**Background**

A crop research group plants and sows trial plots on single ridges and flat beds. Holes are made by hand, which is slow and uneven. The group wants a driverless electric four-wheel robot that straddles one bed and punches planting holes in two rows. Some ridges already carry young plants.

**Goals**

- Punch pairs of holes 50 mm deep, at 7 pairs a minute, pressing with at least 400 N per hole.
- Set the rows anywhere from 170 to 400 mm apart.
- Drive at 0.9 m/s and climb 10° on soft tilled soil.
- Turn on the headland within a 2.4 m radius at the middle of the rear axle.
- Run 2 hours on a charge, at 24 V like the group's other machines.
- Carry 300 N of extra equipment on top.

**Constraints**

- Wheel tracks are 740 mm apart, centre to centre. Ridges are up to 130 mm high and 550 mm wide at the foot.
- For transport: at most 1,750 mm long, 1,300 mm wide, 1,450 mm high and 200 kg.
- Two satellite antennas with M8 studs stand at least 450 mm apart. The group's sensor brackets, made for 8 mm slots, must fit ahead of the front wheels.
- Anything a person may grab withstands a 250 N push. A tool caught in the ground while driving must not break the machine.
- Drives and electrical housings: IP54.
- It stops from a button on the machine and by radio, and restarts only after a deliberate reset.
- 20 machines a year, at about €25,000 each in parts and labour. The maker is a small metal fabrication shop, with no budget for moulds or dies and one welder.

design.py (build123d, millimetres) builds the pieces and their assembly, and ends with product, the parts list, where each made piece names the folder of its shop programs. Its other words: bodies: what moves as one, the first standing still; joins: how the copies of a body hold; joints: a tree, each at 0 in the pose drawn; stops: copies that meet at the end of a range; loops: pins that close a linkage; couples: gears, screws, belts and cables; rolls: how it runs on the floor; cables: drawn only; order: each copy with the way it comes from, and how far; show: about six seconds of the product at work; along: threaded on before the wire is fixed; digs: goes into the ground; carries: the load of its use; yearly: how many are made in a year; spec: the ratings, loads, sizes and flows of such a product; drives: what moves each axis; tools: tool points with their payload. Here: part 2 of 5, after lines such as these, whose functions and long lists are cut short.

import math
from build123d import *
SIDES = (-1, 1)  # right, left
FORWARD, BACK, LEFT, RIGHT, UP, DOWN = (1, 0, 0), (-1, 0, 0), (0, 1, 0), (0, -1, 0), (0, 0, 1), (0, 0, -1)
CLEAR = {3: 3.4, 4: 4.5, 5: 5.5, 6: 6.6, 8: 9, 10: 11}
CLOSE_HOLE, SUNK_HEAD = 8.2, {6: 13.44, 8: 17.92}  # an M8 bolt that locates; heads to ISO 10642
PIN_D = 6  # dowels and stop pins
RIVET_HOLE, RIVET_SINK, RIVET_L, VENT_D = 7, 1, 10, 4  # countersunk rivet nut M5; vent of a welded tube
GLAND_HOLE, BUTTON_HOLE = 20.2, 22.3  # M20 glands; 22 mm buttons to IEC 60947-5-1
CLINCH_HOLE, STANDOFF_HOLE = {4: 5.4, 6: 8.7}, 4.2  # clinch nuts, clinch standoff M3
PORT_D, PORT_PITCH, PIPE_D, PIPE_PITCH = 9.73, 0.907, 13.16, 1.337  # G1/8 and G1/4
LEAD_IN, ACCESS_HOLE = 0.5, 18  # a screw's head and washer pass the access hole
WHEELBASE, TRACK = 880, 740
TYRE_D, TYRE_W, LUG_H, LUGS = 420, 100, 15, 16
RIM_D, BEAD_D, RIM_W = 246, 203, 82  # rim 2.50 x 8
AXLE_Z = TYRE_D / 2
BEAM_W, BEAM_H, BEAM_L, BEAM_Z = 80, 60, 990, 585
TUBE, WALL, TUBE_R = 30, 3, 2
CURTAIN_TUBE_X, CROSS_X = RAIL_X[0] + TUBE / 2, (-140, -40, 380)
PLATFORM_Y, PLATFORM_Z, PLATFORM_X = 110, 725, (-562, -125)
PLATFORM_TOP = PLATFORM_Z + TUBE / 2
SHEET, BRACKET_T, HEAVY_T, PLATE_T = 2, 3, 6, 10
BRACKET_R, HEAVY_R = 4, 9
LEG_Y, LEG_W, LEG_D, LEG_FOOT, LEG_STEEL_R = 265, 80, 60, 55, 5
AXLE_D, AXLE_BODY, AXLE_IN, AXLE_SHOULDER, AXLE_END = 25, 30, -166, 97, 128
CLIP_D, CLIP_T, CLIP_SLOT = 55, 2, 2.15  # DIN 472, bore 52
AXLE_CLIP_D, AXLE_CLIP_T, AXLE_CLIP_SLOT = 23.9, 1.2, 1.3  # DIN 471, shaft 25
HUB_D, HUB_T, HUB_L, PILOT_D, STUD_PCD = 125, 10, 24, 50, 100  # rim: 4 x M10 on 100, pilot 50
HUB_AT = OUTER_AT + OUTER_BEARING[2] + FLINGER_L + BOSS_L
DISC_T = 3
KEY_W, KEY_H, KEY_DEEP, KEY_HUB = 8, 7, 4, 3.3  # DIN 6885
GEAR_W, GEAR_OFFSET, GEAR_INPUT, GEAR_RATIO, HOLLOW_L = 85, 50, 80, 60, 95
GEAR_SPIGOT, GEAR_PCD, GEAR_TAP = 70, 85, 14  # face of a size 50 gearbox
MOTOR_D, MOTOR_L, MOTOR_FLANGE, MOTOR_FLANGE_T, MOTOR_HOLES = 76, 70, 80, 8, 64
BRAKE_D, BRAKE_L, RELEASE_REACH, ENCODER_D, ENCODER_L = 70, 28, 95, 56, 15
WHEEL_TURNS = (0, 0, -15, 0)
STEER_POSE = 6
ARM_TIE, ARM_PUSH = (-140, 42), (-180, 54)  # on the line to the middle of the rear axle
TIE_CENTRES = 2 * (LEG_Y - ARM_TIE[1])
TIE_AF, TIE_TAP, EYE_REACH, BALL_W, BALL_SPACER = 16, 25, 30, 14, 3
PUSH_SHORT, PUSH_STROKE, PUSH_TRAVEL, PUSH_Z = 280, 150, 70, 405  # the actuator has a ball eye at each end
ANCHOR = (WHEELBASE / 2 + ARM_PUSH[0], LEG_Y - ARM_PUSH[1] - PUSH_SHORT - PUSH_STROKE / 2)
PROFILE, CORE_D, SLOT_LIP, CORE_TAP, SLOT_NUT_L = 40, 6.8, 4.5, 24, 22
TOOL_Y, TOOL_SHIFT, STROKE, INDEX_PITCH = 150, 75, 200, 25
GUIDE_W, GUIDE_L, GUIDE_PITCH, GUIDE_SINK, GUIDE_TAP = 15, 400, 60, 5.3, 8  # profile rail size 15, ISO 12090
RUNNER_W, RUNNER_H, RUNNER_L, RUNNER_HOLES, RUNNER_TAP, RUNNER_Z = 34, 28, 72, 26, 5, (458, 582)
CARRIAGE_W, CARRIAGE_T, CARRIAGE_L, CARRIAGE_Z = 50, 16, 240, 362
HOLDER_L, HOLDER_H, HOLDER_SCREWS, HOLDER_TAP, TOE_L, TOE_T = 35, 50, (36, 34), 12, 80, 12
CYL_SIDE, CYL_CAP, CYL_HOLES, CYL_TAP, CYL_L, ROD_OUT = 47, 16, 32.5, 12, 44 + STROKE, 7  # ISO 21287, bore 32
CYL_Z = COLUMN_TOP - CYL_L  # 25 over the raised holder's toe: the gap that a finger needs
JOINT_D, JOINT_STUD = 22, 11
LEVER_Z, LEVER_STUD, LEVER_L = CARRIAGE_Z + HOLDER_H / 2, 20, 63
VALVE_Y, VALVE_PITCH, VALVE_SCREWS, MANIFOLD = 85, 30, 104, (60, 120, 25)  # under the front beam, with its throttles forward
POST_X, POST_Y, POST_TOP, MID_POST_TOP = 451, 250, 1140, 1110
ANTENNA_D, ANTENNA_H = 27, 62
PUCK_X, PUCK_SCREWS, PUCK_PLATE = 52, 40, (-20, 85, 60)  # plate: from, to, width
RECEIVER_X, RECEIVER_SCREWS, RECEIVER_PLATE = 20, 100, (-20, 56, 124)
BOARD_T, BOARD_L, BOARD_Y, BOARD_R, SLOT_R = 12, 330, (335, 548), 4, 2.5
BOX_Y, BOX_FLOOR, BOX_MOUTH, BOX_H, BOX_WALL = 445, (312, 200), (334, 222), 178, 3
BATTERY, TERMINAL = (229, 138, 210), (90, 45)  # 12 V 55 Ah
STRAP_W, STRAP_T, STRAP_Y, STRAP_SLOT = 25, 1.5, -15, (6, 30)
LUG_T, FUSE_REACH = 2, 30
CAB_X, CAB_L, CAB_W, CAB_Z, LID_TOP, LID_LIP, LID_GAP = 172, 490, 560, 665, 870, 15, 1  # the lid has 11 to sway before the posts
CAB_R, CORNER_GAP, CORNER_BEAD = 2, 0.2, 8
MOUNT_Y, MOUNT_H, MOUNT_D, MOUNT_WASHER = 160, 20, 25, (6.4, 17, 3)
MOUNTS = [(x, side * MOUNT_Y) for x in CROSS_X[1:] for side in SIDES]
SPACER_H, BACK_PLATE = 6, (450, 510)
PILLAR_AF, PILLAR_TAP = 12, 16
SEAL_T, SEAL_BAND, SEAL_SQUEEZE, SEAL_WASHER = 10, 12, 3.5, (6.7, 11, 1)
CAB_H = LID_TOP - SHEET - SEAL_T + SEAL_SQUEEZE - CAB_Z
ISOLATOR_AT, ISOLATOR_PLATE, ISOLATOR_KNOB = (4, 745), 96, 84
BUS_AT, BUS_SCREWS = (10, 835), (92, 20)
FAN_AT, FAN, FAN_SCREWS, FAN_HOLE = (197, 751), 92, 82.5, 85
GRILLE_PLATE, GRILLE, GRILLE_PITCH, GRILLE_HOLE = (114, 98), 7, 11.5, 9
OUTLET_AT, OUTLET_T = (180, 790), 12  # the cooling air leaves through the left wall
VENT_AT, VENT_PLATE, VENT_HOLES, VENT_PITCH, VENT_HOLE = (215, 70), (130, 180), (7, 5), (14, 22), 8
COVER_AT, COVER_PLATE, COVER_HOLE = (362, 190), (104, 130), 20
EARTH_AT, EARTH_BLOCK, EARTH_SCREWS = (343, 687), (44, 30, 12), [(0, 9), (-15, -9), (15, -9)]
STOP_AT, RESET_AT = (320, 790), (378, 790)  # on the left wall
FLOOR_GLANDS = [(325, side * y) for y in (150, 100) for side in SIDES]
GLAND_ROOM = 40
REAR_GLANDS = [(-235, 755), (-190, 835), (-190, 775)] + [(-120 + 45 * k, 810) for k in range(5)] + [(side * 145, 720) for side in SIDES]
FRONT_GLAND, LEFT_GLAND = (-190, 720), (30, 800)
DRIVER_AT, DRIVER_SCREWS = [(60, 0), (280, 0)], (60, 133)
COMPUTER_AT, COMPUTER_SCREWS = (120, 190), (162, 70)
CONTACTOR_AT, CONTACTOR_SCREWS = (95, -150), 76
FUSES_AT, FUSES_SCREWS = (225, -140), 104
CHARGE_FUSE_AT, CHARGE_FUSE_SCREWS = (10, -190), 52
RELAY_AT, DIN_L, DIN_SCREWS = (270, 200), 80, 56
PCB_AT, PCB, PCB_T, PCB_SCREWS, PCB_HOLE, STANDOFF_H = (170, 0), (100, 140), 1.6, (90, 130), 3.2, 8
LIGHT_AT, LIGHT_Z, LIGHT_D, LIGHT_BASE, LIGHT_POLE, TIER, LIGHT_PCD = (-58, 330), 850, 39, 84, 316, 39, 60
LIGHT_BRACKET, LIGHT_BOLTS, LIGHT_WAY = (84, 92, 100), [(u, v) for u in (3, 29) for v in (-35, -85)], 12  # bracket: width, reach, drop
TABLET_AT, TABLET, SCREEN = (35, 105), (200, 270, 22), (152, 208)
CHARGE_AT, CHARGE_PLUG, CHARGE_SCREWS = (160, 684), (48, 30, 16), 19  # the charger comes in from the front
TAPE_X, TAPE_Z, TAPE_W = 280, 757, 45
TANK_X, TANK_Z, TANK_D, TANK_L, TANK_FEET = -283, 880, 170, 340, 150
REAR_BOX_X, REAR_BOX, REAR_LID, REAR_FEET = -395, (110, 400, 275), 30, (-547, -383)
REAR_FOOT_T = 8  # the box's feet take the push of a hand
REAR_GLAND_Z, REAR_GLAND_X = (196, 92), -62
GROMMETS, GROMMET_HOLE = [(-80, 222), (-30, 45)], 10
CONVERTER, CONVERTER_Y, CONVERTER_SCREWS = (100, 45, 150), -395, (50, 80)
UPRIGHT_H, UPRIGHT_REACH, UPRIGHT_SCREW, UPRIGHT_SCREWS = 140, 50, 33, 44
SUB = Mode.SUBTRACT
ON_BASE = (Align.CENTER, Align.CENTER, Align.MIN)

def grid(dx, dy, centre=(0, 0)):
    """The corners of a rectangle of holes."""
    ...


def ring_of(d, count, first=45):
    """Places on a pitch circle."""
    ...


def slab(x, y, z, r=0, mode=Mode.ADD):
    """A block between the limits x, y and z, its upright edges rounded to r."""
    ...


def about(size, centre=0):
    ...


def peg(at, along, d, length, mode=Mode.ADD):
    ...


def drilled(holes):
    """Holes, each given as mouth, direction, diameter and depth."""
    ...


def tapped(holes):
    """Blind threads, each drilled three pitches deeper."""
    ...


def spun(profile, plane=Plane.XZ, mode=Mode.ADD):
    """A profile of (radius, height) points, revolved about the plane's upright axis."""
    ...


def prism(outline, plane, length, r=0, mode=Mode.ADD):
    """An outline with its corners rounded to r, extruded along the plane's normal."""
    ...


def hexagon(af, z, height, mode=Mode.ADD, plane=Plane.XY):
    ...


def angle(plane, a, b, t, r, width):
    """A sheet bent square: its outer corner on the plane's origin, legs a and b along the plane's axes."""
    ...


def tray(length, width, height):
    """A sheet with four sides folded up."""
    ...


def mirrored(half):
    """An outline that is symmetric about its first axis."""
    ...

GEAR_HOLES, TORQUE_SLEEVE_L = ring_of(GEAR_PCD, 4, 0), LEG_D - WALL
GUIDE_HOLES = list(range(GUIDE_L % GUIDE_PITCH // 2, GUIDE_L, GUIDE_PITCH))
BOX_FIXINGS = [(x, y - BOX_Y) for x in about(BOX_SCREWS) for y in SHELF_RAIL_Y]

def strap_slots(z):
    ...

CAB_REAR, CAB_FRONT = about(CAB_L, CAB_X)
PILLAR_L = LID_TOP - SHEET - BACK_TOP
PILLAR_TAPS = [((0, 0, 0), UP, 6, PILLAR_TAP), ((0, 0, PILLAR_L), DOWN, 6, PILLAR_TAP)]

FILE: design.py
GEAR_SCREWS = ([p for at in DRIVER_AT for p in grid(*DRIVER_SCREWS, at)] + grid(*COMPUTER_SCREWS, COMPUTER_AT)
               + [(x, CONTACTOR_AT[1]) for x in about(CONTACTOR_SCREWS, CONTACTOR_AT[0])]
               + [(x, FUSES_AT[1]) for x in about(FUSES_SCREWS, FUSES_AT[0])]
               + [(x, CHARGE_FUSE_AT[1]) for x in about(CHARGE_FUSE_SCREWS, CHARGE_FUSE_AT[0])]
               + [(RELAY_AT[0], y) for y in about(DIN_SCREWS, RELAY_AT[1])])
CHARGE_FIXINGS = [(x, CHARGE_AT[1]) for x in about(CHARGE_SCREWS, CHARGE_AT[0])]
WALL_FIXINGS = grid(*BUS_SCREWS, BUS_AT) + [(EARTH_AT[0] + u, EARTH_AT[1] + v) for u, v in EARTH_SCREWS]
LIGHT_FIXINGS = [(LIGHT_AT[0] + u, LIGHT_Z + v) for u, v in LIGHT_BOLTS]
LIGHT_OUT, CONVERTER_FIXINGS = LIGHT_AT[1] - CAB_W / 2, grid(*CONVERTER_SCREWS, (0, CONVERTER[2] / 2 + 2))
LIGHT_HOLES = ([((0, u, -v), FORWARD, CLEAR[5], HEAVY_T) for u, v in LIGHT_BOLTS]
               + [((LIGHT_OUT, y, 0), UP, CLEAR[4], HEAVY_T) for y in about(LIGHT_PCD)])
UPRIGHT_HOLES = ([((UPRIGHT_SCREW, y, 0), UP, CLEAR[5], HEAVY_T) for y in about(UPRIGHT_SCREWS)]
                 + [((0, y, z), FORWARD, CLEAR[4], HEAVY_T) for y, z in CONVERTER_FIXINGS])


def in_cabinet(places):
    return [(x - CAB_X, y) for x, y in places]


def make_cabinet():
    right = [(ISOLATOR_AT, BUTTON_HOLE), (FAN_AT, FAN_HOLE)] + [(p, CLINCH_HOLE[4]) for p in CHARGE_FIXINGS]
    right += [(p, CLEAR[4]) for p in WALL_FIXINGS + grid(FAN_SCREWS, FAN_SCREWS, FAN_AT)]
    left = [(STOP_AT, BUTTON_HOLE), (RESET_AT, BUTTON_HOLE), (LEFT_GLAND, GLAND_HOLE), (OUTLET_AT, FAN_HOLE)]
    left += [(p, CLEAR[5]) for p in LIGHT_FIXINGS] + [(p, CLEAR[4]) for p in grid(FAN_SCREWS, FAN_SCREWS, OUTLET_AT)]
    with BuildPart() as cabinet:
        tray(CAB_L, CAB_W, CAB_H)
        drilled([((*p, 0), UP, CLEAR[6], SHEET) for p in in_cabinet(MOUNTS)] + [((*p, 0), UP, GLAND_HOLE, SHEET) for p in in_cabinet(FLOOR_GLANDS)])
        drilled([((x - CAB_X, side * CAB_W / 2, z - CAB_Z), (0, -side, 0), d, SHEET) for side, holes in zip(SIDES, (right, left))
                 for (x, z), d in holes])
        drilled([((side * CAB_L / 2, y, z - CAB_Z), (-side, 0, 0), GLAND_HOLE, SHEET) for side, holes in zip(SIDES, (REAR_GLANDS, [FRONT_GLAND]))
                 for y, z in holes])
    return cabinet.part


def make_corner_seal():
    """A bead of sealant inside a corner of the cabinet, which fills the seam and the bends' relief."""
    bend, bead, cabinet = CAB_R + SHEET, SHEET + CORNER_BEAD, Pos(CAB_L / 2, CAB_W / 2) * make_cabinet()
    with BuildPart() as seal:
        prism([(1, 0), (bend, 0), (bend, bend), (0, bend), (0, 1)], Plane.XY, CAB_H)
        prism([(SHEET, SHEET), (bead, SHEET), (SHEET, bead)], Plane.XY.offset(SHEET), CAB_H - SHEET)
        add(cabinet, mode=SUB)
    return seal.part


def make_fan_grille():
    with BuildPart() as grille:
        with BuildSketch():
            RectangleRounded(*GRILLE_PLATE, 3)
            with GridLocations(GRILLE_PITCH, GRILLE_PITCH, GRILLE, GRILLE - 2):
                Rectangle(GRILLE_HOLE, GRILLE_HOLE, mode=SUB)
            with GridLocations(GRILLE_PITCH, GRILLE_PITCH * (GRILLE - 1), GRILLE - 2, 2):
                Rectangle(GRILLE_HOLE, GRILLE_HOLE, mode=SUB)
        extrude(amount=SHEET)
        with Locations(*grid(FAN_SCREWS, FAN_SCREWS)):
            Hole(CLEAR[4] / 2)
    return grille.part


def make_lid():
    """Built as it is folded, with its lip upward. It is closed under the perforated plate, and its corners drain outside the seal."""
    more = 2 * (LID_GAP + SHEET)
    with BuildPart() as lid:
        tray(CAB_L + more, CAB_W + more, LID_LIP)
        drilled([((*p, 0), UP, CLEAR[6], SHEET) for p in in_cabinet(MOUNTS)])
    return lid.part


def make_lid_seal():
    with BuildPart() as seal:
        for more, mode in ((LID_GAP, Mode.ADD), (LID_GAP - SEAL_BAND, SUB)):
            slab(about(CAB_L + 2 * more), about(CAB_W + 2 * more), (-SEAL_T, 0), 2, mode)
    return seal.part


def make_vent_plate():
    with BuildPart() as plate:
        slab(about(VENT_PLATE[0]), about(VENT_PLATE[1]), (0, SHEET), 5)
        with GridLocations(*VENT_PITCH, *VENT_HOLES):
            Hole(VENT_HOLE / 2)
    return plate.part


def make_cover_plate():
    with BuildPart() as plate:
        slab(about(COVER_PLATE[0]), about(COVER_PLATE[1]), (0, SHEET), 5)
        with Locations((CROSS_X[-1] - COVER_AT[0], MOUNT_Y - COVER_AT[1])):  # round the lid's screw
            Hole(COVER_HOLE / 2)
    return plate.part


def make_back_plate():
    with BuildPart() as plate:
        slab(about(BACK_PLATE[0]), about(BACK_PLATE[1]), (-SHEET, 0), 8)
        for d, places in ((CLEAR[6], MOUNTS), (GLAND_ROOM, FLOOR_GLANDS), (CLINCH_HOLE[4], GEAR_SCREWS), (STANDOFF_HOLE, grid(*PCB_SCREWS, PCB_AT))):
            with Locations(*in_cabinet(places)):
                Hole(d / 2)
    return plate.part


def make_lid_pillar():
    with BuildPart() as pillar:
        hexagon(PILLAR_AF, 0, PILLAR_L)
        tapped(PILLAR_TAPS)
    return pillar.part


def make_io_board():
    with BuildPart() as board:
        Box(*PCB, PCB_T, align=ON_BASE)
        with Locations(*grid(*PCB_SCREWS)):
            Hole(PCB_HOLE / 2)
    return board.part


def make_light_bracket():
    """Built with its shelf on z = 0 and its leg upward; it is fitted turned over."""
    with BuildPart() as bracket:
        angle(Plane.XZ, *LIGHT_BRACKET[1:], HEAVY_T, HEAVY_R, LIGHT_BRACKET[0])
        drilled(LIGHT_HOLES + [((LIGHT_OUT, 0, 0), UP, LIGHT_WAY, HEAVY_T)])
    return bracket.part


def make_converter_upright():
    with BuildPart() as upright:
        angle(Plane.XZ, UPRIGHT_REACH, UPRIGHT_H, HEAVY_T, HEAVY_R, BEAM_W - 2 * TUBE_R)
        drilled(UPRIGHT_HOLES)
    return upright.part


# ---------------------------------------------------------------- standard parts
CAP_HEAD = {3: (5.5, 2.5), 4: (7, 3), 5: (8.5, 4), 6: (10, 5), 8: (13, 6), 10: (16, 8)}  # ISO 4762: head, key
BUTTON_HEAD = {4: (7.6, 2.2, 2.5), 5: (9.5, 2.75, 3), 6: (10.5, 3.3, 4), 8: (14, 4.4, 5)}  # ISO 7380: head, height, key
LOCK_NUT = {5: (8, 4.7, 6.2), 6: (10, 5.2, 7), 8: (13, 6.8, 9.2), 10: (16, 8.4, 11.4), 16: (24, 14.8, 19.6)}  # flats, hexagon, height


def make_cap_screw(d, length):
    head, key = CAP_HEAD[d]
    with BuildPart() as screw:
        spun([(0, -length), (d / 2 - 0.4, -length), (d / 2, 0.4 - length), (d / 2, 0), (head / 2, 0), (head / 2, 0.9 * d), (head / 2 - 0.1 * d, d),
              (0, d)])
        hexagon(key, 0.45 * d, d, SUB)
    return screw.part


def make_button_screw(d, length):
    head, high, key = BUTTON_HEAD[d]
    with BuildPart() as screw:
        with BuildSketch(Plane.XZ):
            with BuildLine():
                Polyline((0.36 * d, high), (0, high), (0, -length), (d / 2 - 0.4, -length), (d / 2, 0.4 - length), (d / 2, 0), (head / 2, 0),
                         (head / 2, 0.15 * high))
                RadiusArc((head / 2, 0.15 * high), (0.36 * d, high), -0.65 * head)
            make_face()
        revolve(axis=Axis.Z)
        hexagon(key, 0.4 * high, high, SUB)
    return screw.part


def make_flange_screw(length):  # ISO 7380-2, M5
    with BuildPart() as screw:
        spun([(0, -length), (2.1, -length), (2.5, 0.4 - length), (2.5, 0), (5.9, 0), (5.9, 1), (4.5, 1), (3.5, 2.2), (1.9, 2.75), (0, 2.75)])
        hexagon(3, 1, 2, SUB)
    return screw.part


def make_sunk_screw(d, length):  # ISO 10642
    head = SUNK_HEAD[d] / 2
    with BuildPart() as screw:
        spun([(0, -length), (0.4 * d, -length), (d / 2, 0.1 * d - length), (d / 2, d / 2 - head), (head, 0), (0, 0)])
        hexagon(BUTTON_HEAD[d][2], -0.4 * d, d, SUB)
    return screw.part


def make_rivet_nut():  # at its set length, without the collar that folds out behind the wall
    body = RIVET_HOLE / 2
    with BuildPart() as nut:
        spun([(2.8, 0), (body + RIVET_SINK, 0), (body, -RIVET_SINK), (body, -RIVET_L), (2.5, -RIVET_L), (2.5, -4.5), (2.8, -4.5)])
    return nut.part


def make_grease_nipple():  # DIN 71412 A, M6
    with BuildPart() as nipple:
        with BuildSketch():
            RegularPolygon(7 / 2, 6, major_radius=False, rotation=30)
        extrude(amount=3)
        spun([(1.25, -5.5), (2.4, -5.5), (3, -4.9), (3, 3), (2.45, 4.4), (2.45, 5.8), (3.25, 6.8), (3.25, 7.9), (1.6, 10.5), (0, 10.5), (0, 3),
              (1.25, 3)])
    return nipple.part


def make_cone_spacer(foot, height):
    """Lets a ball eye tilt, and spreads the bolt's load."""
    with BuildPart() as spacer:
        spun([(5.1, 0), (foot / 2, 0), (foot / 2, height - 4), (7, height), (5.1, height)])
    return spacer.part


def make_nut(d, flats, hexagon_h, height=0):
    """A hexagon nut; with a height, it has a locking collar."""
    with BuildPart() as nut:
        hexagon(flats, 0, hexagon_h)
        if height:
            spun([(0, hexagon_h), (0.47 * flats, hexagon_h), (0.4 * flats, height), (0, height)])
        Hole(d / 2)
    return nut.part


def make_ring(bore, outside, height):
    """A washer, spacer, seal, collar or bearing ring."""
    with BuildPart() as ring:
        Cylinder(outside / 2, height, align=ON_BASE)
        Hole(bore / 2)
    return ring.part


def make_inner_ring(bore, outside, width):  # the balls aren't drawn
    with BuildPart() as ring:
        add(make_ring(bore, bore + 0.32 * (outside - bore), width))
        chamfer(ring.edges().filter_by(GeomType.CIRCLE).sort_by(SortBy.RADIUS)[:2], LEAD_IN)
    return ring.part


def make_outer_ring(bore, outside, width):
    with BuildPart() as ring:
        add(make_ring(bore + 0.32 * (outside - bore) + 0.1, outside, width))
        chamfer(ring.edges().filter_by(GeomType.CIRCLE).sort_by(SortBy.RADIUS)[2:], LEAD_IN)
    return ring.part


def make_bush(bore, outside, length, flange, thick):
    with BuildPart() as bush:
        spun([(bore / 2, thick), (flange / 2, thick), (flange / 2, 0), (outside / 2, 0), (outside / 2, thick - length + 0.6),
              (outside / 2 - 0.3, thick - length), (bore / 2, thick - length)])
    return bush.part


def make_circlip():
    with BuildPart() as clip:
        with BuildSketch():
            Circle(CLIP_D / 2)
            with Locations((0, -1)):
                Circle(CLIP_D / 2 - 3.7, mode=SUB)
            with Locations((0, -23.5)):
                Rectangle(18, 5)  # lugs
            with Locations((0, -25)):
                Rectangle(7.6, 10, mode=SUB)
            with Locations(*[(x, -23.5) for x in about(12.6)]):
                Circle(1.25, mode=SUB)
        extrude(amount=CLIP_T)
    return clip.part


def make_axle_clip():
    with BuildPart() as clip:
        with BuildSketch():
            with Locations((0, 0.6)):
                Circle(AXLE_CLIP_D / 2 + 2.4)
            with Locations((0, -12.9)):
                Rectangle(12.2, 4)  # lugs
            Circle(AXLE_CLIP_D / 2, mode=SUB)
            with Locations((0, -13)):
                Rectangle(4.2, 6, mode=SUB)
            with Locations(*[(x, -13.2) for x in about(8.2)]):
                Circle(1, mode=SUB)
        extrude(amount=AXLE_CLIP_T)
    return clip.part


def make_key(length):
    with BuildPart() as key:
        with BuildSketch():
            SlotOverall(length, KEY_W)
        extrude(amount=KEY_H)
    return key.part


def make_dowel(length):
    with BuildPart() as pin:
        Cylinder(PIN_D / 2, length, align=ON_BASE)
        chamfer(pin.edges().filter_by(GeomType.CIRCLE), 0.6)
    return pin.part


def make_clinch_nut(d, body, height):
    with BuildPart() as nut:
        spun([(d / 2, -0.9), (CLINCH_HOLE[d] / 2, -0.9), (CLINCH_HOLE[d] / 2, 0), (body / 2, 0), (body / 2, height), (d / 2, height)])
    return nut.part


def make_slot_nut(d):
    with BuildPart() as nut:
        prism([(-v, -u) for u, v in mirrored([(-1.2, 3.9), (0, 3.9), (0, 6.75), (4, 6.75), (6.4, 4.4)])], Plane.YZ.offset(-SLOT_NUT_L / 2), SLOT_NUT_L)
        Hole(d / 2)
    return nut.part


def make_tube_plug(w, h):  # without its ribs
    with BuildPart() as plug:
        slab(about(w), about(h), (0, 5), TUBE_R + 1)
        chamfer(plug.edges().group_by(Axis.Z)[-1], 1.2)
        slab(about(w - 2 * WALL), about(h - 2 * WALL), (-10, 0), 1)
        slab(about(w - 2 * WALL - 4), about(h - 2 * WALL - 4), (-10, 0), mode=SUB)
    return plug.part


def make_star_knob(d, height, stud, length):
    with BuildPart() as knob:
        with BuildSketch(Plane.XY.offset(height / 2)):
            Circle(d / 2)
            with PolarLocations(0.57 * d, 7):
                Circle(0.14 * d, mode=SUB)
        extrude(amount=height / 2)
        spun([(0, -length), (stud / 2, -length), (stud / 2, 0), (0.22 * d, 0), (0.28 * d, height / 2), (0, height / 2)])
    return knob.part


def make_clamp_lever():
    with BuildPart() as lever:
        spun([(0, -LEVER_STUD), (3.5, -LEVER_STUD), (4, 0.5 - LEVER_STUD), (4, 0), (6.5, 0), (6.5, 6), (9.25, 6), (8, 26), (0, 26)])
        prism([(0, 12), (LEVER_L, 31), (LEVER_L, 39), (0, 25)], Plane.XZ.offset(-5.5), 11, r=3)
    return lever.part


def make_gland():  # open; its insert closes on the cable
    with BuildPart() as gland:
        hexagon(25, 0, 6.5)
        spun([(0, -8), (10, -8), (10, 9), (12.5, 9), (12.5, 21), (8, 27), (0, 27)])
        Hole(6.5)
    return gland.part


def make_light_bush():
    r = LIGHT_WAY / 2
    with BuildPart() as bush:
        spun([(r - 1.2, 1.5), (r + 2, 1.5), (r + 2, 0), (r, 0), (r, -HEAVY_T), (r + 0.4, -HEAVY_T), (r - 0.4, -HEAVY_T - 2.5),
              (r - 1.2, -HEAVY_T - 2.5)])
        for w, h in ((1.5, 2 * LIGHT_WAY), (2 * LIGHT_WAY, 1.5)):  # slits free its four catches
            slab(about(w), about(h), (-HEAVY_T - 2.5, -1), mode=SUB)
    return bush.part


def make_grommet():
    hole, wall = GROMMET_HOLE, 2
    bore, lip = hole / 2 - 1.8, hole / 2 + 2
    with BuildPart() as grommet:
        spun([(bore, 1.5), (lip, 1.5), (lip, 0), (hole / 2, 0), (hole / 2, -wall), (lip, -wall), (lip, -wall - 1.5), (bore, -wall - 1.5)])
    return grommet.part


def make_mount_plate(stud):
    """A steel plate of a rubber mount, with a stud or a tapped bush."""
    with BuildPart() as plate:
        Cylinder(MOUNT_D / 2, 2, align=ON_BASE)
        peg((0, 0, 0), UP, *((6, 20) if stud else (10, 8)))
        if not stud:
            drilled([((0, 0, 0), UP, 6, 6)])
    return plate.part


def make_mount_rubber():
    with BuildPart() as rubber:
        peg((0, 0, 2), UP, MOUNT_D, MOUNT_H - 4)
        drilled([((0, 0, 2), UP, 10, 6)])
    return rubber.part


def ball_eye(along, reach):
    """The eye round a ball at the origin, with its shank."""
    peg(Vector(along) * -5.25, along, 28, 10.5)
    peg((math.copysign(11, reach), 0, 0), (reach, 0, 0), 10, abs(reach) - 11)
    Sphere(9.55, mode=SUB)


def make_rod_end():
    with BuildPart() as end:
        ball_eye(UP, 48)
    return end.part


def make_rod_end_ball():
    with BuildPart() as ball:
        Sphere(9.52)
        Box(20, 20, BALL_W, mode=Mode.INTERSECT)
        Hole(5)
    return ball.part


# ---------------------------------------------------------------- wheel
RIM_SEAT = [(BEAD_D / 2, 29), (104, 32), (116, 33), (RIM_D / 2, 38)]  # where the tyre lies on the rim
RIM_FACE = HUB_AT + HUB_T - (TRACK / 2 - LEG_Y - LEG_D / 2)  # the disc's seat, from the tyre's middle
VALVE_Z = 14


def arcs(*points):
    """A chain of arcs, each through three points."""
    for k in range(0, len(points) - 2, 2):
        ThreePointArc(*points[k:k + 3])


def make_tyre():
    crown = TYRE_D / 2 - LUG_H
    wall = [RIM_SEAT[-1], (158, TYRE_W / 2 - 1), (180, 42), (188, 32), (crown - 3, 20)]
    lining = [(118, 24), (158, 43), (176, 37), (182, 29), (crown - 9, 18)]
    section = [(190, -10), (186, 26), (177, 39), (160, 46), (166, TYRE_W / 2 + 1), (199, TYRE_W / 2), (206, 43), (TYRE_D / 2, 16), (TYRE_D / 2, -10)]
    plan = [(-38, -7), (-20, -7), (4, 24), (24, 55), (-8, 55), (-19, 24)]
    pair = []
    for side in SIDES:
        with BuildPart() as lug:
            spun([(r, side * z) for r, z in section])
            prism([(-u, side * z) for u, z in plan], Plane.YZ.offset(-220), 90, mode=Mode.INTERSECT)
        pair.append(lug.part)
    with BuildPart() as tyre:
        with BuildSketch(Plane.XZ):
            with BuildLine():
                for side in SIDES:
                    Polyline(*[(r, side * z) for r, z in [lining[0], (BEAD_D / 2, 21)] + RIM_SEAT])
                for skin, top in ((wall, crown), (lining, crown - 7)):
                    arcs(*skin, (top, 0), *[(r, -z) for r, z in reversed(skin)])
            make_face()
        revolve(axis=Axis.Z)
        add([lug.transformed(rotate=(0, 0, (k + half / 2) * 360 / LUGS + 5)) for k in range(LUGS) for half, lug in enumerate(pair)])
    return tyre.part


def make_tyre_valve():
    with BuildPart() as valve:
        peg((0, -99, VALVE_Z), LEFT, 9, 14)
        peg((0, -87, VALVE_Z - 1), (0.6, 0.1, 1), 8, 24)
    return valve.part


def make_rim():
    flange = [(RIM_D / 2, RIM_W / 2), (115, 35.6), (103, 34.5), (99, 30), (99, 22), (96, 20)]
    disc = [(96, 4), (82, 4), (71, RIM_FACE + DISC_T), (PILOT_D / 2, RIM_FACE + DISC_T), (PILOT_D / 2, RIM_FACE), (70, RIM_FACE), (81, 1), (99, 1)]
    with BuildPart() as rim:
        spun(mirrored(RIM_SEAT[::-1])[::-1] + flange + disc + [(u, -v) for u, v in flange[3::-1]])
        with Locations(*ring_of(STUD_PCD, 4)):
            Hole(CLEAR[10] / 2)
        drilled([((0, -105, VALVE_Z), LEFT, 9, 14)])
    return rim.part


# ---------------------------------------------------------------- wheel drive
GEAR_TAPS = [((x, y, side * GEAR_W / 2), (0, 0, -side), 8, GEAR_TAP) for side in SIDES for x, y in GEAR_HOLES]
MOTOR_TAPS = [((x, GEAR_INPUT, z), RIGHT, 5, 12) for x, z in grid(MOTOR_HOLES, MOTOR_HOLES, (GEAR_OFFSET, 0))]


def make_gearbox():  # the teeth of its hypoid and helical stages aren't drawn
    top = GEAR_INPUT
    with BuildPart() as case:
        slab(about(120), about(120), about(70), 22)
        Cylinder(52, GEAR_W)
        Cylinder(GEAR_SPIGOT / 2, GEAR_W + 5)
        peg((GEAR_OFFSET, -60, 0), LEFT, 62, 60 + top)
        slab(about(MOTOR_FLANGE, GEAR_OFFSET), (top - 12, top), about(MOTOR_FLANGE))
        Cylinder(43, 36, mode=SUB)  # oil room
        Hole(20.05)
        drilled([((GEAR_OFFSET, -35, 0), LEFT, 28, 75), ((GEAR_OFFSET, -52, 0), LEFT, 20.1, 92), ((GEAR_OFFSET, 40, 0), LEFT, 25.1, top - 40),
                 ((GEAR_OFFSET, top, 0), RIGHT, 50, 3)])
        drilled(GEAR_TAPS + MOTOR_TAPS)
    return case.part


def make_output_wheel():
    end = HOLLOW_L / 2
    with BuildPart() as wheel:
        spun(mirrored([(AXLE_D / 2, end), (15.5, end), (15.5, end - 2.5), (20, end - 2.5), (20, 17.95), (25, 17.95), (25, 12), (38.5, 12)]))
        slab(about(KEY_W), (0, AXLE_D / 2 + KEY_HUB), about(HOLLOW_L), mode=SUB)
    return wheel.part


def make_input_pinion():
    with BuildPart() as pinion:
        spun([(0, -131), (10, -131), (10, -114.95), (13, -114.95), (13, -111), (9, -111), (9, -102), (11, -102), (11, -58), (9, -58), (9, -44),
              (13.8, -44), (13.8, -40.05), (12.5, -40.05), (12.5, -4), (0, -4)])
        drilled([((0, 0, 0), DOWN, 14, 33)])
        slab((0, 9.3), about(5), (-33, 0), mode=SUB)
    return pinion.part


def make_motor_stator():
    with BuildPart() as stator:
        slab(about(MOTOR_FLANGE), about(MOTOR_FLANGE), (0, MOTOR_FLANGE_T), 6)
        spun([(0, -2.5), (25, -2.5), (25, 0), (MOTOR_D / 2, 0), (MOTOR_D / 2, MOTOR_L), (0, MOTOR_L)])
        peg((0, 30, 45), LEFT, 24, 28)  # keyed M23 socket
        drilled([((0, 0, 10), UP, 41, 50), ((0, 0, -3), UP, 15.1, MOTOR_L + 3), ((0, 58, 45), RIGHT, 17, 8)])
        with Locations(*grid(MOTOR_HOLES, MOTOR_HOLES)):
            Hole(CLEAR[5] / 2)
    return stator.part


def make_motor_rotor():
    brake, encoder = MOTOR_L + 2, MOTOR_L + BRAKE_L + 5
    with BuildPart() as rotor:
        spun([(0, -30), (7, -30), (7, -3), (7.5, -3), (7.5, 10.05), (10, 10.05), (10, 14), (20, 14), (20, 56), (10, 56), (10, 59.95), (7.5, 59.95),
              (7.5, brake), (27, brake), (27, brake + 5), (5, brake + 5), (5, encoder), (18, encoder), (18, encoder + 1), (0, encoder + 1)])
        slab((0, 9), about(5), (-28, -6))  # key
    return rotor.part


def make_brake():  # its release lever is drawn as one with it
    with BuildPart() as brake:
        spun([(28, 0), (BRAKE_D / 2, 0), (BRAKE_D / 2, BRAKE_L - 1), (BRAKE_D / 2 - 1, BRAKE_L), (7, BRAKE_L), (7, 7.15), (28, 7.15)])
        peg((BRAKE_D / 2 - 2, 0, BRAKE_L / 2), FORWARD, 8, RELEASE_REACH - BRAKE_D / 2)
        with Locations((RELEASE_REACH, 0, BRAKE_L / 2)):
            Sphere(10)
    return brake.part


def make_encoder():
    with BuildPart() as encoder:
        Cylinder(ENCODER_D / 2, ENCODER_L, align=ON_BASE)
        fillet(encoder.edges().group_by(Axis.Z)[-1], 3)
        drilled([((0, 0, 0), UP, ENCODER_D - 6, ENCODER_L - 3)])
        slab((12, 26), about(14), (6.5, ENCODER_L - 2))  # read head
    return encoder.part


def make_actuator():
    with BuildPart() as actuator:
        ball_eye(LEFT, 38)
        with BuildSketch(Plane.YZ.offset(38)):
            with Locations((0, 19)):
                SlotCenterToCenter(38, 44, rotation=90)
        extrude(amount=28)  # gear case
        peg((66, 0, 38), FORWARD, 38, 75)  # motor
        peg((66, 0, 0), FORWARD, 32, PUSH_SHORT - 102)
        drilled([((50, 0, 0), FORWARD, 16.1, PUSH_SHORT)])
    return actuator.part


def make_actuator_rod():
    with BuildPart() as rod:
        ball_eye(UP, -26)
        peg((-26, 0, 0), BACK, 16, PUSH_SHORT - 78)
    return rod.part


# ---------------------------------------------------------------- air parts
CYL_PORTS = (CYL_CAP / 2, CYL_L - CYL_CAP / 2)
REED_Z = (CYL_CAP + 8, CYL_L - CYL_CAP - 8)
CYL_TAPS = [((x, y, CYL_L), DOWN, 6, CYL_TAP) for x, y in grid(CYL_HOLES, CYL_HOLES)]
JOINT_L = CYL_Z - ROD_OUT - CARRIAGE_Z - TOE_T
RUNNER_TAPS = [((RUNNER_H, y, z), BACK, 4, RUNNER_TAP) for y, z in grid(RUNNER_HOLES, RUNNER_HOLES)]
VALVE_OUTLETS = [about(14, y) for y in (-VALVE_PITCH, 0)]  # of the right tool's valve and the left's
PORT_X, PORT_Z, VALVE_SOCKET = -MANIFOLD[0] / 2 - 16, -MANIFOLD[2] / 2, 50


def make_cylinder():
    """Stands on its front face, with the rod downward and the ports toward +x."""
    with BuildPart() as cylinder:
        slab(about(CYL_SIDE), about(CYL_SIDE), (0, CYL_L), 4.7)
        for side in SIDES:  # sensor slots
            slab(about(5), (side * 18, side * CYL_SIDE), (0, CYL_L), mode=SUB)
        drilled([((0, 0, CYL_CAP), UP, 32, CYL_L - 2 * CYL_CAP), ((0, 0, 0), UP, 12.1, CYL_CAP)] + CYL_TAPS)
        drilled([((CYL_SIDE / 2, 0, z), BACK, PORT_D, 8) for z in CYL_PORTS])
        for z, way in zip(CYL_PORTS, (UP, DOWN)):  # air ways to the piston
            drilled([((CYL_SIDE / 2, 0, z), BACK, 4, 14), ((12, 0, z), way, 4, CYL_CAP / 2)])
    return cylinder.part


def make_piston_rod():
    with BuildPart() as rod:
        spun([(0, -ROD_OUT), (6, -ROD_OUT), (6, CYL_CAP + STROKE), (15.95, CYL_CAP + STROKE), (15.95, CYL_L - CYL_CAP), (0, CYL_L - CYL_CAP)])
        drilled([((0, 0, -ROD_OUT), UP, 8, 14)])
    return rod.part


def make_floating_joint():  # its ball and the play round it aren't drawn
    with BuildPart() as joint:
        hexagon(19, 0, 6)
        peg((0, 0, 6), UP, JOINT_D, JOINT_L - 11)
        hexagon(12, JOINT_L - 5, 5)
        peg((0, 0, -JOINT_STUD), UP, 8, JOINT_L + 2 * JOINT_STUD)
    return joint.part

def guide_section(play):
    """A profile rail's waisted section, with its foot on x = 0."""
    side, waist = GUIDE_W / 2 + play, 5.5 + play
    return mirrored([(0, side), (6.8, side), (8.7, waist), (10.2, waist), (12, side), (GUIDE_W + play, side)])


def make_guide_rail():
    with BuildPart() as rail:
        prism(guide_section(0), Plane.XY, GUIDE_L)
        drilled([((GUIDE_W, 0, z), BACK, d, depth) for z in GUIDE_HOLES for d, depth in ((CLEAR[4], GUIDE_W), (7.5, GUIDE_SINK))])
    return rail.part


def make_runner_block():  # its balls aren't drawn
    with BuildPart() as block:
        slab((4.3, RUNNER_H), about(RUNNER_W), about(40))
        slab((4.3, RUNNER_H - 1), about(RUNNER_W - 1), about(RUNNER_L))  # end caps, seals and scrapers
        prism(guide_section(0.05), Plane.XY.offset(-RUNNER_L / 2), RUNNER_L, mode=SUB)
        drilled(RUNNER_TAPS)
    return block.part


def make_elbow():
    with BuildPart() as elbow:
        hexagon(13, 0, 5)
        peg((0, 0, -6), UP, PORT_D, 8)
        peg((0, 0, 5), UP, 12.6, 15.4)
        peg((0, 0, 14), FORWARD, 12, 21)
        drilled([((0, 0, -6), UP, 4.2, 22), ((21, 0, 14), BACK, 6, 21)])
    return elbow.part


def make_reed_switch():
    with BuildPart() as switch:
        slab((18, 24), about(5), about(24))
    return switch.part


def make_valve_block():
    """Hangs under z = 0: manifold, a valve for each tool and the dump valve, with ports to the rear and settings to the front."""
    length, width, height = MANIFOLD
    with BuildPart() as block:
        slab(about(length), about(width), (-height, 0), 3)
        for y in (-VALVE_PITCH, 0, VALVE_PITCH):
            slab(about(length), about(18, y), (-52, -height), 1)
        for ports in VALVE_OUTLETS:
            for y, z in zip(ports, (-32, -45)):
                peg((length / 2, sum(ports) / 2, z), FORWARD, 8, 10)  # throttle
                peg((-length / 2, y, PORT_Z), BACK, 12, 16)
                drilled([((PORT_X, y, PORT_Z), FORWARD, 6, 14)])
        peg((length / 2, VALVE_PITCH, PORT_Z), FORWARD, 18, 14)  # regulator of the return strokes
        peg((0, width / 2, PORT_Z), LEFT, 14, 26)  # silencer
        for y, d in ((VALVE_PITCH, 15), (VALVE_SOCKET, 16), (-VALVE_SOCKET, 11)):  # inlet, keyed socket to the board, socket of the reed switches
            peg((-length / 2 + 3, y, PORT_Z), BACK, d, 19)
        drilled([((0, y, 0), DOWN, CLEAR[5], height) for y in about(VALVE_SCREWS)] + [((PORT_X, VALVE_PITCH, PORT_Z), FORWARD, 8, 14)])
    return block.part


def make_valve_coil():
    with BuildPart() as coil:
        slab((-62, -30), about(17.6), (-58, -32), 1.5)
    return coil.part


def make_receiver_tank():
    """The compressor set is built about the middle of its tank."""
    r, straight, foot = TANK_D / 2, TANK_L / 2 - 42, PLATFORM_TOP + MOUNT_H - TANK_Z
    with BuildPart() as tank:
        for y in about(2 * PLATFORM_Y):
            slab(about(TANK_FEET + 28), about(30, y), (foot, foot + 3), 4)
            slab(about(110), about(4, y), (foot, -50))
        slab(about(80), (-40, 120), (70, 100), 4)  # the pump's saddle
        peg((50, -125, 50), UP, 26, 40)
        peg((0, 0, -80), DOWN, 20, 12)
        for less, mode in ((0, Mode.ADD), (2.5, SUB)):
            with BuildSketch(Plane.XY) as half:
                Rectangle(r - less, 2 * straight, align=(Align.MIN, Align.CENTER))
                with Locations((0, -straight), (0, straight)):
                    Ellipse(r - less, 42 - less)
                Rectangle(r, 2 * TANK_L, align=(Align.MAX, Align.CENTER), mode=SUB)
            revolve(half.sketch, axis=Axis.Y, mode=mode)
        drilled([((x, y, foot), UP, CLEAR[6], 3) for x, y in grid(TANK_FEET, 2 * PLATFORM_Y)]
                + [((50, -125, 90), DOWN, PIPE_D, 12), ((50, -125, 90), DOWN, 8, 45)])
    return tank.part


def make_pump():
    with BuildPart() as pump:
        peg((0, -55, 152), LEFT, 100, 185)
        fillet(pump.edges().filter_by(GeomType.CIRCLE), 10)
        slab(about(70), (-30, 110), (100, 125))
        peg((-4, 85, 170), UP, 66, 40)
    return pump.part


def make_pump_head():
    with BuildPart() as head:
        peg((-4, 85, 210), UP, 50, 65)
        for k in range(6):  # cooling fins
            slab(about(68, -4), about(68, 85), (214 + 9 * k, 217 + 9 * k), 14)
        slab(about(60, -4), about(60, 85), (268, 292), 12)
        fillet(head.edges().group_by(Axis.Z)[-1], 8)
        peg((6, 85, 256), RIGHT, 24, 37)
    return head.part


def make_intake_filter():
    with BuildPart() as silencer:
        peg((6, 48, 256), RIGHT, 46, 30)
        fillet(silencer.edges().filter_by(GeomType.CIRCLE), 5)
    return silencer.part


def make_air_cross():
    """Brass cross under the pressure switch, with the relief valve."""
    with BuildPart() as cross:
        peg((50, -125, 90), UP, 20, 61)
        peg((50, -125, 90), DOWN, PIPE_D, 10)
        peg((50, -125, 128), BACK, 16, 62)
        peg((-12, -125, 128), BACK, PIPE_D, 10)
        peg((50, -125, 122), RIGHT, 14, 42)
        peg((50, -160, 122), RIGHT, 19, 12)
    return cross.part


def make_pressure_switch():
    with BuildPart() as switch:
        slab(about(66, 50), (-152, -92), (151, 229), 8)
        fillet(switch.edges().group_by(Axis.Z)[-1], 5)
    return switch.part


def make_regulator():
    with BuildPart() as regulator:
        slab((-58, -12), (-145, -105), (116, 176), 5)
        peg((-35, -125, 116), DOWN, 34, 26)  # filter bowl
        peg((-35, -125, 176), UP, 14, 24)
        peg((-58, -125, 163), BACK, 15, 22)  # push-in outlet
        peg((-35, -145, 150), RIGHT, 42, 10)
        drilled([((-80, -125, 163), FORWARD, 8, 18), ((-12, -125, 128), BACK, PIPE_D, 12)])
    return regulator.part


def make_regulator_knob():
    with BuildPart() as knob:
        peg((-35, -155, 150), RIGHT, 32, 22)
        fillet(knob.edges().filter_by(GeomType.CIRCLE).sort_by(Axis.Y)[0], 4)
    return knob.part


def make_gauge():
    with BuildPart() as gauge:
        peg((-35, -140, 224), LEFT, 44, 28)
        slab(about(14, -35), about(14, -125), (200, 206))
        drilled([((-35, -140, 224), LEFT, 38, 2)])
    return gauge.part


def make_drain_cock():
    with BuildPart() as cock:
        peg((0, 0, -92), DOWN, 14, 18)
        slab(about(28), about(4), (-118, -110))
    return cock.part


# ---------------------------------------------------------------- batteries
LID_HOLES_Y, LID_HOLES_Z = (20, 45), 218
TERMINAL_Z = BOX_WALL + BATTERY[2] + 2


def tapered(lower, upper, z, r, mode=Mode.ADD):
    """A drafted block between two rounded rectangles."""
    faces = []
    for size, height in zip((lower, upper), z):
        with BuildSketch(Plane.XY.offset(height)) as plan:
            RectangleRounded(*size, r)
        faces.append(plan.sketch.face())
    loft(faces, ruled=True, mode=mode)


def make_battery_box():
    with BuildPart() as box:
        tapered(BOX_FLOOR, BOX_MOUTH, (0, BOX_H), 14)
        slab(about(BOX_MOUTH[0] + 8), about(BOX_MOUTH[1] + 8), (BOX_H - 6, BOX_H), 18)
        tapered(*[[v - 2 * BOX_WALL for v in size] for size in (BOX_FLOOR, BOX_MOUTH)], (BOX_WALL, BOX_H), 11, SUB)
        drilled([((x, y, 0), UP, CLEAR[5], BOX_WALL) for x, y in BOX_FIXINGS])
        strap_slots((0, BOX_WALL))
    return box.part


def make_battery_lid():
    length, width = BOX_MOUTH[0] + 16, BOX_MOUTH[1] + 16
    hump = mirrored([(186, 130), (236, 126), (250, 104)])
    with BuildPart() as lid:
        slab(about(length), about(width), (158, 202), 20)
        tapered((length, width), (length - 22, width - 40), (202, 233), 20)
        slab(about(385), about(190), (172, 200), 14)  # handles
        for x in about(224):  # hoods over the terminals
            prism([(v, u) for u, v in hump], Plane.YZ.offset(x - 22), 44, r=6)
        prism([(v, u) for u, v in mirrored([(196, width / 2 + 3), (236, width / 2), (243, 100)])], Plane.YZ.offset(-46), 92, r=4)  # strap saddle
        slab(about(length - 7), about(width - 7), (158, BOX_H), 18.5, SUB)
        tapered((length - 20, width - 20), (length - 28, width - 46), (BOX_H, 230), 16, SUB)
        for side in SIDES:
            slab((side * (length / 2 + 2), side * (385 / 2 - 3)), about(150), (172, 196), mode=SUB)  # finger room
            prism([(side * u, v) for u, v in ((length / 2 - 3, 171.9), (length / 2 - 4.6, 171.9), (length / 2 - 3, 164))], Plane.XZ.offset(-25),
                  50)  # catch
        drilled([((-length / 2, y, LID_HOLES_Z), FORWARD, 14, 22) for y in LID_HOLES_Y]
                + [((length / 2, y, LID_HOLES_Z), BACK, 14, 22) for y in LID_HOLES_Y])
    return lid.part


def make_battery():
    with BuildPart() as battery:
        slab(about(BATTERY[0]), about(BATTERY[1]), (BOX_WALL, BOX_WALL + BATTERY[2]), 6)
        for x in about(2 * TERMINAL[0]):
            peg((x, TERMINAL[1], TERMINAL_Z), DOWN, 18, 3)
            drilled([((x, TERMINAL[1], TERMINAL_Z), DOWN, 6, 14)])
    return battery.part


def make_battery_strap():
    top = BOX_WALL + BATTERY[2]
    with BuildPart() as strap:
        slab(about(BATTERY[0] + 2 * STRAP_T), about(STRAP_W, STRAP_Y), (-BOARD_T - STRAP_T, top + STRAP_T))
        slab(about(40), about(STRAP_W + 6, STRAP_Y), (top, top + 12), 4)  # cam buckle
        slab(about(BATTERY[0]), about(STRAP_W, STRAP_Y), (-BOARD_T, top), mode=SUB)
    return strap.part


def make_terminal_fuse():
    """Its tab is screwed to the battery's post; the cable hangs on the stud beyond the fuse."""
    with BuildPart() as fuse:
        slab((-9, FUSE_REACH), about(18), (0, LUG_T), 3)
        slab((10, FUSE_REACH + 9), about(22), (0, 8), 3)
        peg((FUSE_REACH, 0, 8), UP, 12, 5)
        drilled([((0, 0, 0), UP, CLEAR[6], LUG_T)])
    return fuse.part


def make_battery_lug():
    with BuildPart() as lug:
        slab((-7, 14), about(13), (0, LUG_T), 3)
        peg((11, 0, 5), FORWARD, 10.4, 14)
        drilled([((0, 0, 0), UP, CLEAR[6], LUG_T), ((15, 0, 5), FORWARD, 9, 10)])
    return lug.part


# ---------------------------------------------------------------- electrical units
EARTH_TAPS = [((u, -v, 0), UP, 4, 10) for u, v in EARTH_SCREWS]
FAN_TAPS = [((x, y, 0), UP, 4, 10) for x, y in grid(FAN_SCREWS, FAN_SCREWS)]


def feet(length, width, screws):
    """A unit's base plate with its screw holes."""
    slab(about(length), about(width), (0, 3), 3)
    drilled([((x, y, 0), UP, CLEAR[4], 3) for x, y in screws])


def make_driver():
    with BuildPart() as driver:
        feet(83, 143, grid(*DRIVER_SCREWS))
        slab(about(83), about(121), (3, 25), 3)
        slab((-38, -24), about(104), (25, 38), 1)  # screw terminals
        slab((22, 36), about(54), (25, 33), 1)  # keyed signal sockets
    return driver.part


def make_computer():
    with BuildPart() as computer:
        feet(174, 100, grid(*COMPUTER_SCREWS))
        slab(about(150), about(105), (3, 50), 4)
        for k in range(-4, 5):  # cooling ribs
            slab(about(150), about(5, 10 * k), (42, 50), mode=SUB)
    return computer.part


def make_contactor():
    with BuildPart() as contactor:
        feet(90, 50, [(x, 0) for x in about(CONTACTOR_SCREWS)])
        peg((0, 0, 3), UP, 52, 42)
        slab(about(60), about(40), (45, 68), 5)
        for x in about(32):
            peg((x, 0, 68), UP, 10, 12)
    return contactor.part


def make_fuse_block():
    with BuildPart() as block:
        feet(116, 50, [(x, 0) for x in about(FUSES_SCREWS)])
        slab(about(90), about(50), (3, 22), 3)
        for k in range(6):  # blade fuses
            slab(about(5, 13 * k - 32.5), about(19), (22, 35))
    return block.part


def make_charge_fuse():
    with BuildPart() as holder:
        feet(CHARGE_FUSE_SCREWS + 12, 22, [(x, 0) for x in about(CHARGE_FUSE_SCREWS)])
        slab(about(38), about(22), (3, 22), 3)
        slab(about(19), about(5), (22, 35))  # blade fuse
    return holder.part


def make_din_rail():  # EN 60715, 35 x 7.5
    half = [(0, 13.5), (6.5, 13.5), (6.5, 17.5), (7.5, 17.5), (7.5, 12.5), (1, 12.5)]
    with BuildPart() as rail:
        prism(mirrored(half), Plane.ZX.offset(-DIN_L / 2), DIN_L)
        drilled([((0, y, 0), UP, CLEAR[4], 1) for y in about(DIN_SCREWS)])
    return rail.part


def make_safety_relay():
    with BuildPart() as relay:
        prism(mirrored([(4, 49.5), (80, 49.5), (80, 36), (112, 30)]), Plane.ZX.offset(-11.25), 22.5)
        prism(mirrored([(4, 17.8), (6.5, 16.9), (6.5, 17.5), (7.5, 17.5)]), Plane.ZX.offset(-11.25), 22.5, mode=SUB)  # clips on the rail
    return relay.part


def make_charging_plug():
    length, width, thick = CHARGE_PLUG
    with BuildPart() as plug:
        slab(about(length), about(width), (0, thick), 3)
        slab((length / 2 - 8, length / 2), about(width - 8), (3, thick - 3), mode=SUB)  # mouth
        drilled([((x, 0, 0), UP, CLEAR[4], thick) for x in about(CHARGE_SCREWS)])
    return plug.part


def make_plug_cap():
    length, width, thick = CHARGE_PLUG
    with BuildPart() as cap:
        slab((length / 2 - 8, length / 2), about(width - 8), (3, thick - 3))
        slab((length / 2, length / 2 + 2), about(width - 4), (1, thick))
    return cap.part


def make_bus_bar():
    with BuildPart() as bus:
        slab(about(BUS_SCREWS[0] + 14), about(BUS_SCREWS[1] + 12), (0, 14), 3)
        for x in (-30, -10, 10, 30):
            peg((x, 0, 14), UP, 8, 14)
        drilled([((x, y, 0), UP, 4, 10) for x, y in grid(*BUS_SCREWS)])
    return bus.part


def make_earth_block():
    length, width, thick = EARTH_BLOCK
    with BuildPart() as block:
        slab(about(length), about(width), (0, thick), 2)
        drilled(EARTH_TAPS)
    return block.part


def make_fan_frame(depth=30):
    """The fan's frame, or the outlet filter's."""
    with BuildPart() as frame:
        slab(about(FAN), about(FAN), (0, depth), 5)
        drilled([((0, 0, 0), UP, FAN - 4, depth)] + FAN_TAPS)
        for w, h in ((FAN - 2, 5), (5, FAN - 2)):  # struts
            slab(about(w), about(h), (depth - 3, depth))
    return frame.part


def make_fan_rotor():
    with BuildPart() as rotor:
        peg((0, 0, 7), UP, 36, 20)
        with PolarLocations(29, 7):
            with Locations(Location((0, 0, 16), (40, 0, 0))):
                Box(25, 20, 1.2)
    return rotor.part


def make_fan_mat():
    with BuildPart() as mat:
        Cylinder((FAN - 4) / 2, 4, align=ON_BASE)
    return mat.part


def make_isolator_plate():
    with BuildPart() as plate:
        slab(about(ISOLATOR_PLATE), about(ISOLATOR_PLATE), (0, 8), 6)
        peg((0, 0, 0), DOWN, 22, 14)
        drilled([((0, 0, 8), DOWN, 8, 22), ((0, 0, -14), UP, 14, 4)])
    return plate.part


def make_isolator_knob():
    with BuildPart() as knob:
        spun([(0, 8), (ISOLATOR_KNOB / 2, 8), (ISOLATOR_KNOB / 2 - 2, 26), (ISOLATOR_KNOB / 2 - 8, 26), (ISOLATOR_KNOB / 2 - 10, 14), (0, 14)])
        slab(about(16), about(70), (14, 33), 6)
        spun([(0, -13), (7, -13), (7, -10), (4, -10), (4, 8), (0, 8)])  # captive spindle
    return knob.part


def make_contact_block(side, depth):
    """The contacts behind a panel, which screw onto their switch's neck."""
    with BuildPart() as block:
        peg((0, 0, 0), UP, 30, 8)
        slab(about(side), about(side), (8, depth), 3)
        drilled([((0, 0, 0), UP, 22, 14)])
    return block.part


def make_stop_button():
    with BuildPart() as button:
        spun([(0, -14), (11, -14), (11, 0), (14.75, 0), (14.75, 11), (9, 11), (9, 20), (20, 24), (20, 33), (13, 38), (0, 39)])
    return button.part


def make_reset_button():
    with BuildPart() as button:
        spun([(0, -14), (11, -14), (11, 0), (14.75, 0), (14.75, 10), (13.5, 11), (11.5, 11), (11.5, 9.5), (0, 9.5)])
    return button.part


def make_light_pole():
    with BuildPart() as pole:
        spun([(0, 0), (LIGHT_BASE / 2, 0), (LIGHT_BASE / 2, 40), (LIGHT_D / 2 + 2, 70), (LIGHT_D / 2, 72), (LIGHT_D / 2, LIGHT_POLE),
              (0, LIGHT_POLE)])
        drilled([((0, 0, 0), UP, LIGHT_D - 6, LIGHT_POLE - 5)] + [((x, 0, 0), UP, 4, 12) for x in about(LIGHT_PCD)])
    return pole.part


def make_light_tier(height=TIER):
    with BuildPart() as tier:
        Cylinder(LIGHT_D / 2, height, align=ON_BASE)
        chamfer(tier.edges().filter_by(GeomType.CIRCLE), 1)
    return tier.part


def make_tablet():
    length, width, thick = TABLET
    with BuildPart() as tablet:
        slab(about(length), about(width), (5, thick), 16)
        fillet(tablet.edges().group_by(Axis.Z)[-1], 4)
        for x, y in grid(length - 30, width - 30):  # corner bumpers
            slab(about(36, x), about(36, y), (0, thick + 1), 14)
        with BuildSketch(Plane.XY.offset(7)):  # carrying handle
            with Locations((-length / 2 - 30, 0)):
                RectangleRounded(125, 200, 45)
                RectangleRounded(75, 140, 24, mode=SUB)
        extrude(amount=thick - 10)
        slab(about(SCREEN[0] + 2), about(SCREEN[1] + 2), (thick - 2, thick + 1), mode=SUB)
    return tablet.part


def make_screen():
    with BuildPart() as screen:
        slab(about(SCREEN[0]), about(SCREEN[1]), (TABLET[2] - 2, TABLET[2] - 0.5))
    return screen.part


def make_tape():
    """Runs along the cabinet's right wall and onto the post."""
    step, post = CAB_W / 2 - POST_Y - PROFILE / 2, POST_X - TAPE_X
    inner = [(0, 0), (CAB_FRONT - TAPE_X + 1, 0), (post - 10, step), (post + PROFILE / 2 - 1.5, step)]
    with BuildPart() as tape:
        prism(inner + [(x, y - 1) for x, y in reversed(inner)], Plane.XY.offset(-TAPE_W / 2), TAPE_W)
    return tape.part


def make_antenna():
    with BuildPart() as antenna:
        Cylinder(ANTENNA_D / 2, ANTENNA_H, align=ON_BASE)
        fillet(antenna.edges().group_by(Axis.Z)[-1], 3)
        peg((0, 0, 0), DOWN, 8, 18)
        peg((0, 0, 6), BACK, 8, 20)  # SMA socket
    return antenna.part


def make_flat_antenna():
    with BuildPart() as antenna:
        slab(about(64), about(58), (0, 13), 14)
        fillet(antenna.edges().group_by(Axis.Z)[-1], 4)
        drilled([((0, y, 0), UP, 4, 8) for y in about(PUCK_SCREWS)])
    return antenna.part


def make_receiver():
    with BuildPart() as receiver:
        slab(about(70), about(120), (0, 30), 6)
        slab((-72, -20), (-35, 45), (24, 36), 6)  # correction radio
        slab(about(40, -RECEIVER_X), about(24), (0, 6), mode=SUB)
        drilled([((0, y, 0), UP, 4, 8) for y in about(RECEIVER_SCREWS)])
    return receiver.part


def make_converter():
    width, depth, height = CONVERTER
    with BuildPart() as converter:
        slab(about(width), (-depth, 0), (0, height), 2)
        slab(about(width + 6), (-depth - 3, 0), (height - 14, height), 2)  # terminal cover
        for z in [14.5 + 15.5 * k for k in range(8)]:  # cooling grooves, crossed by two ribs
            for x in ((-43, -37), (-33, 3), (7, 43)):
                slab(x, (-depth, 7 - depth), about(9, z), mode=SUB)
        drilled([((x, 0, z), RIGHT, 4, 8) for x, z in grid(*CONVERTER_SCREWS, (0, height / 2))])
    return converter.part


REAR_CORNERS = grid(REAR_BOX[1] - 24, REAR_BOX[2] - 24, (0, REAR_BOX[2] / 2))
REAR_UNITS = [(-70, 150), (90, 150)]  # compressor relay, radio stop
REAR_STOP_Z = 205


def rear_shell(x, less=0, mode=Mode.ADD):
    width, height = REAR_BOX[1:]
    prism([(-width / 2 + less, less), (width / 2 - less, less), (width / 2 - less, height - less), (-width / 2 + less, height - less)],
          Plane.YZ.offset(x[0]), x[1] - x[0], 8 - less, mode)


def make_rear_box():
    """Its back wall lies on x = 0 and it opens to the rear."""
    depth, width, height = REAR_BOX
    with BuildPart() as box:
        rear_shell((-depth, 0))
        rear_shell((-depth, -3), 3, SUB)
        for y, z in REAR_CORNERS:
            peg((-depth, y, z), FORWARD, 20, depth - 1)
        for y, z in REAR_UNITS:
            slab((-12, -2), about(20, y), about(100, z))
        for side in SIDES:  # sunk panels and feet
            slab((14 - depth, -14), (side * width / 2, side * (width / 2 - 1)), (26, height - 26), mode=SUB)
            slab((REAR_FEET[0] - REAR_BOX_X - 10, REAR_FEET[1] - REAR_BOX_X + 9), about(26, side * PLATFORM_Y), (-REAR_FOOT_T, 0), 4)
        slab((14 - depth, -14), about(width - 52), (height - 1, height), 6, SUB)
        drilled([((x - REAR_BOX_X, side * PLATFORM_Y, 0), DOWN, CLEAR[5], REAR_FOOT_T) for x in REAR_FEET for side in SIDES])
        drilled([((-depth, y, z), FORWARD, 4, 14) for y, z in REAR_CORNERS]
                + [((-12, y, z + v), FORWARD, 4, 9) for y, z in REAR_UNITS for v in about(84)])
        drilled([((REAR_GLAND_X, -width / 2, z), LEFT, GLAND_HOLE, 4) for z in REAR_GLAND_Z]
                + [((REAR_GLAND_X, width / 2, REAR_STOP_Z), RIGHT, BUTTON_HOLE, 4)])
        drilled([((x, -width / 2, z), LEFT, GROMMET_HOLE, 4) for x, z in GROMMETS])
    return box.part


def make_rear_lid():
    with BuildPart() as lid:
        rear_shell((-REAR_LID, 0))
        chamfer(lid.edges().group_by(Axis.X)[0] + lid.edges().group_by(Axis.X)[-1], 1)
        rear_shell((3 - REAR_LID, 0), 3, SUB)
        for y, z in REAR_CORNERS:
            peg((0, y, z), BACK, 20, REAR_LID - 2)
            drilled([((0, y, z), BACK, CLEAR[4], REAR_LID), ((-10, y, z), BACK, 9, REAR_LID)])
    return lid.part


def make_wall_unit(width, depth):
    """A relay or receiver with two screw lugs."""
    with BuildPart() as unit:
        feet(98, 20, [(x, 0) for x in about(84)])
        slab(about(70), about(width), (0, depth), 4)
    return unit.part


# ---------------------------------------------------------------- where the copies stand
def on(at, normal=UP, x=None):
    """A place on a face, with its z along the face's normal."""
    return Plane(at, x_dir=x, z_dir=normal).location


def each(frames, *places):
    """The same places in every frame."""
    return [frame * place for frame in frames for place in places]


def lift(z):
    return Pos(0, 0, z)


def level(points, z, normal=UP):
    return [on((x, y, z), normal, FORWARD) for x, y in points]


def heading(a, b):
    return math.degrees(math.atan2(b.Y - a.Y, b.X - a.X))


def both_sides(x, y, z):
    """A place on the left and, turned round, on the right."""
    return [Pos(x, side * y, z) * Rot(0, 0, 90 - 90 * side) for side in SIDES]


OVER = Rot(180, 0, 0)
REAR_X, FRONT_X = about(WHEELBASE)
WHEELS = [(x, side) for x in (REAR_X, FRONT_X) for side in SIDES]

RIGHT_PIN, LEFT_PIN = [Vector(FRONT_X, side * LEG_Y) for side in SIDES]
RIGHT_TIE = RIGHT_PIN + Vector(*ARM_TIE).rotate(Axis.Z, STEER_POSE)
ARM_R, TIE_SPAN = math.hypot(*ARM_TIE), (RIGHT_TIE - LEFT_PIN).length
LEFT_STEER = (heading(LEFT_PIN, RIGHT_TIE) - math.degrees(math.acos((ARM_R ** 2 + TIE_SPAN ** 2 - TIE_CENTRES ** 2) / (2 * ARM_R * TIE_SPAN)))
              - heading(Vector(), Vector(ARM_TIE[0], -ARM_TIE[1])))
LEFT_TIE, PUSH_AT = [LEFT_PIN + Vector(u, -v).rotate(Axis.Z, LEFT_STEER) for u, v in (ARM_TIE, ARM_PUSH)]
PUSH_OUT = (PUSH_AT - Vector(*ANCHOR)).length - PUSH_SHORT

LEGS = [Pos(x, side * LEG_Y, AXLE_Z) * Rot(0, 0, turn) for (x, side), turn in zip(WHEELS, (0, 0, STEER_POSE, LEFT_STEER))]
HUBS = [leg * on((0, side * LEG_D / 2, 0), (0, side, 0), (-side, 0, 0)) for leg, (x, side) in zip(LEGS, WHEELS)]  # z outward, y up
AXLES = [hub * Rot(0, 0, turn) for hub, turn in zip(HUBS, WHEEL_TURNS)]
TYRE_AT = TRACK / 2 - LEG_Y - LEG_D / 2
INWARD = [1 if x * side > 0 else -1 for x, side in WHEELS]  # each motor stands toward the robot's middle
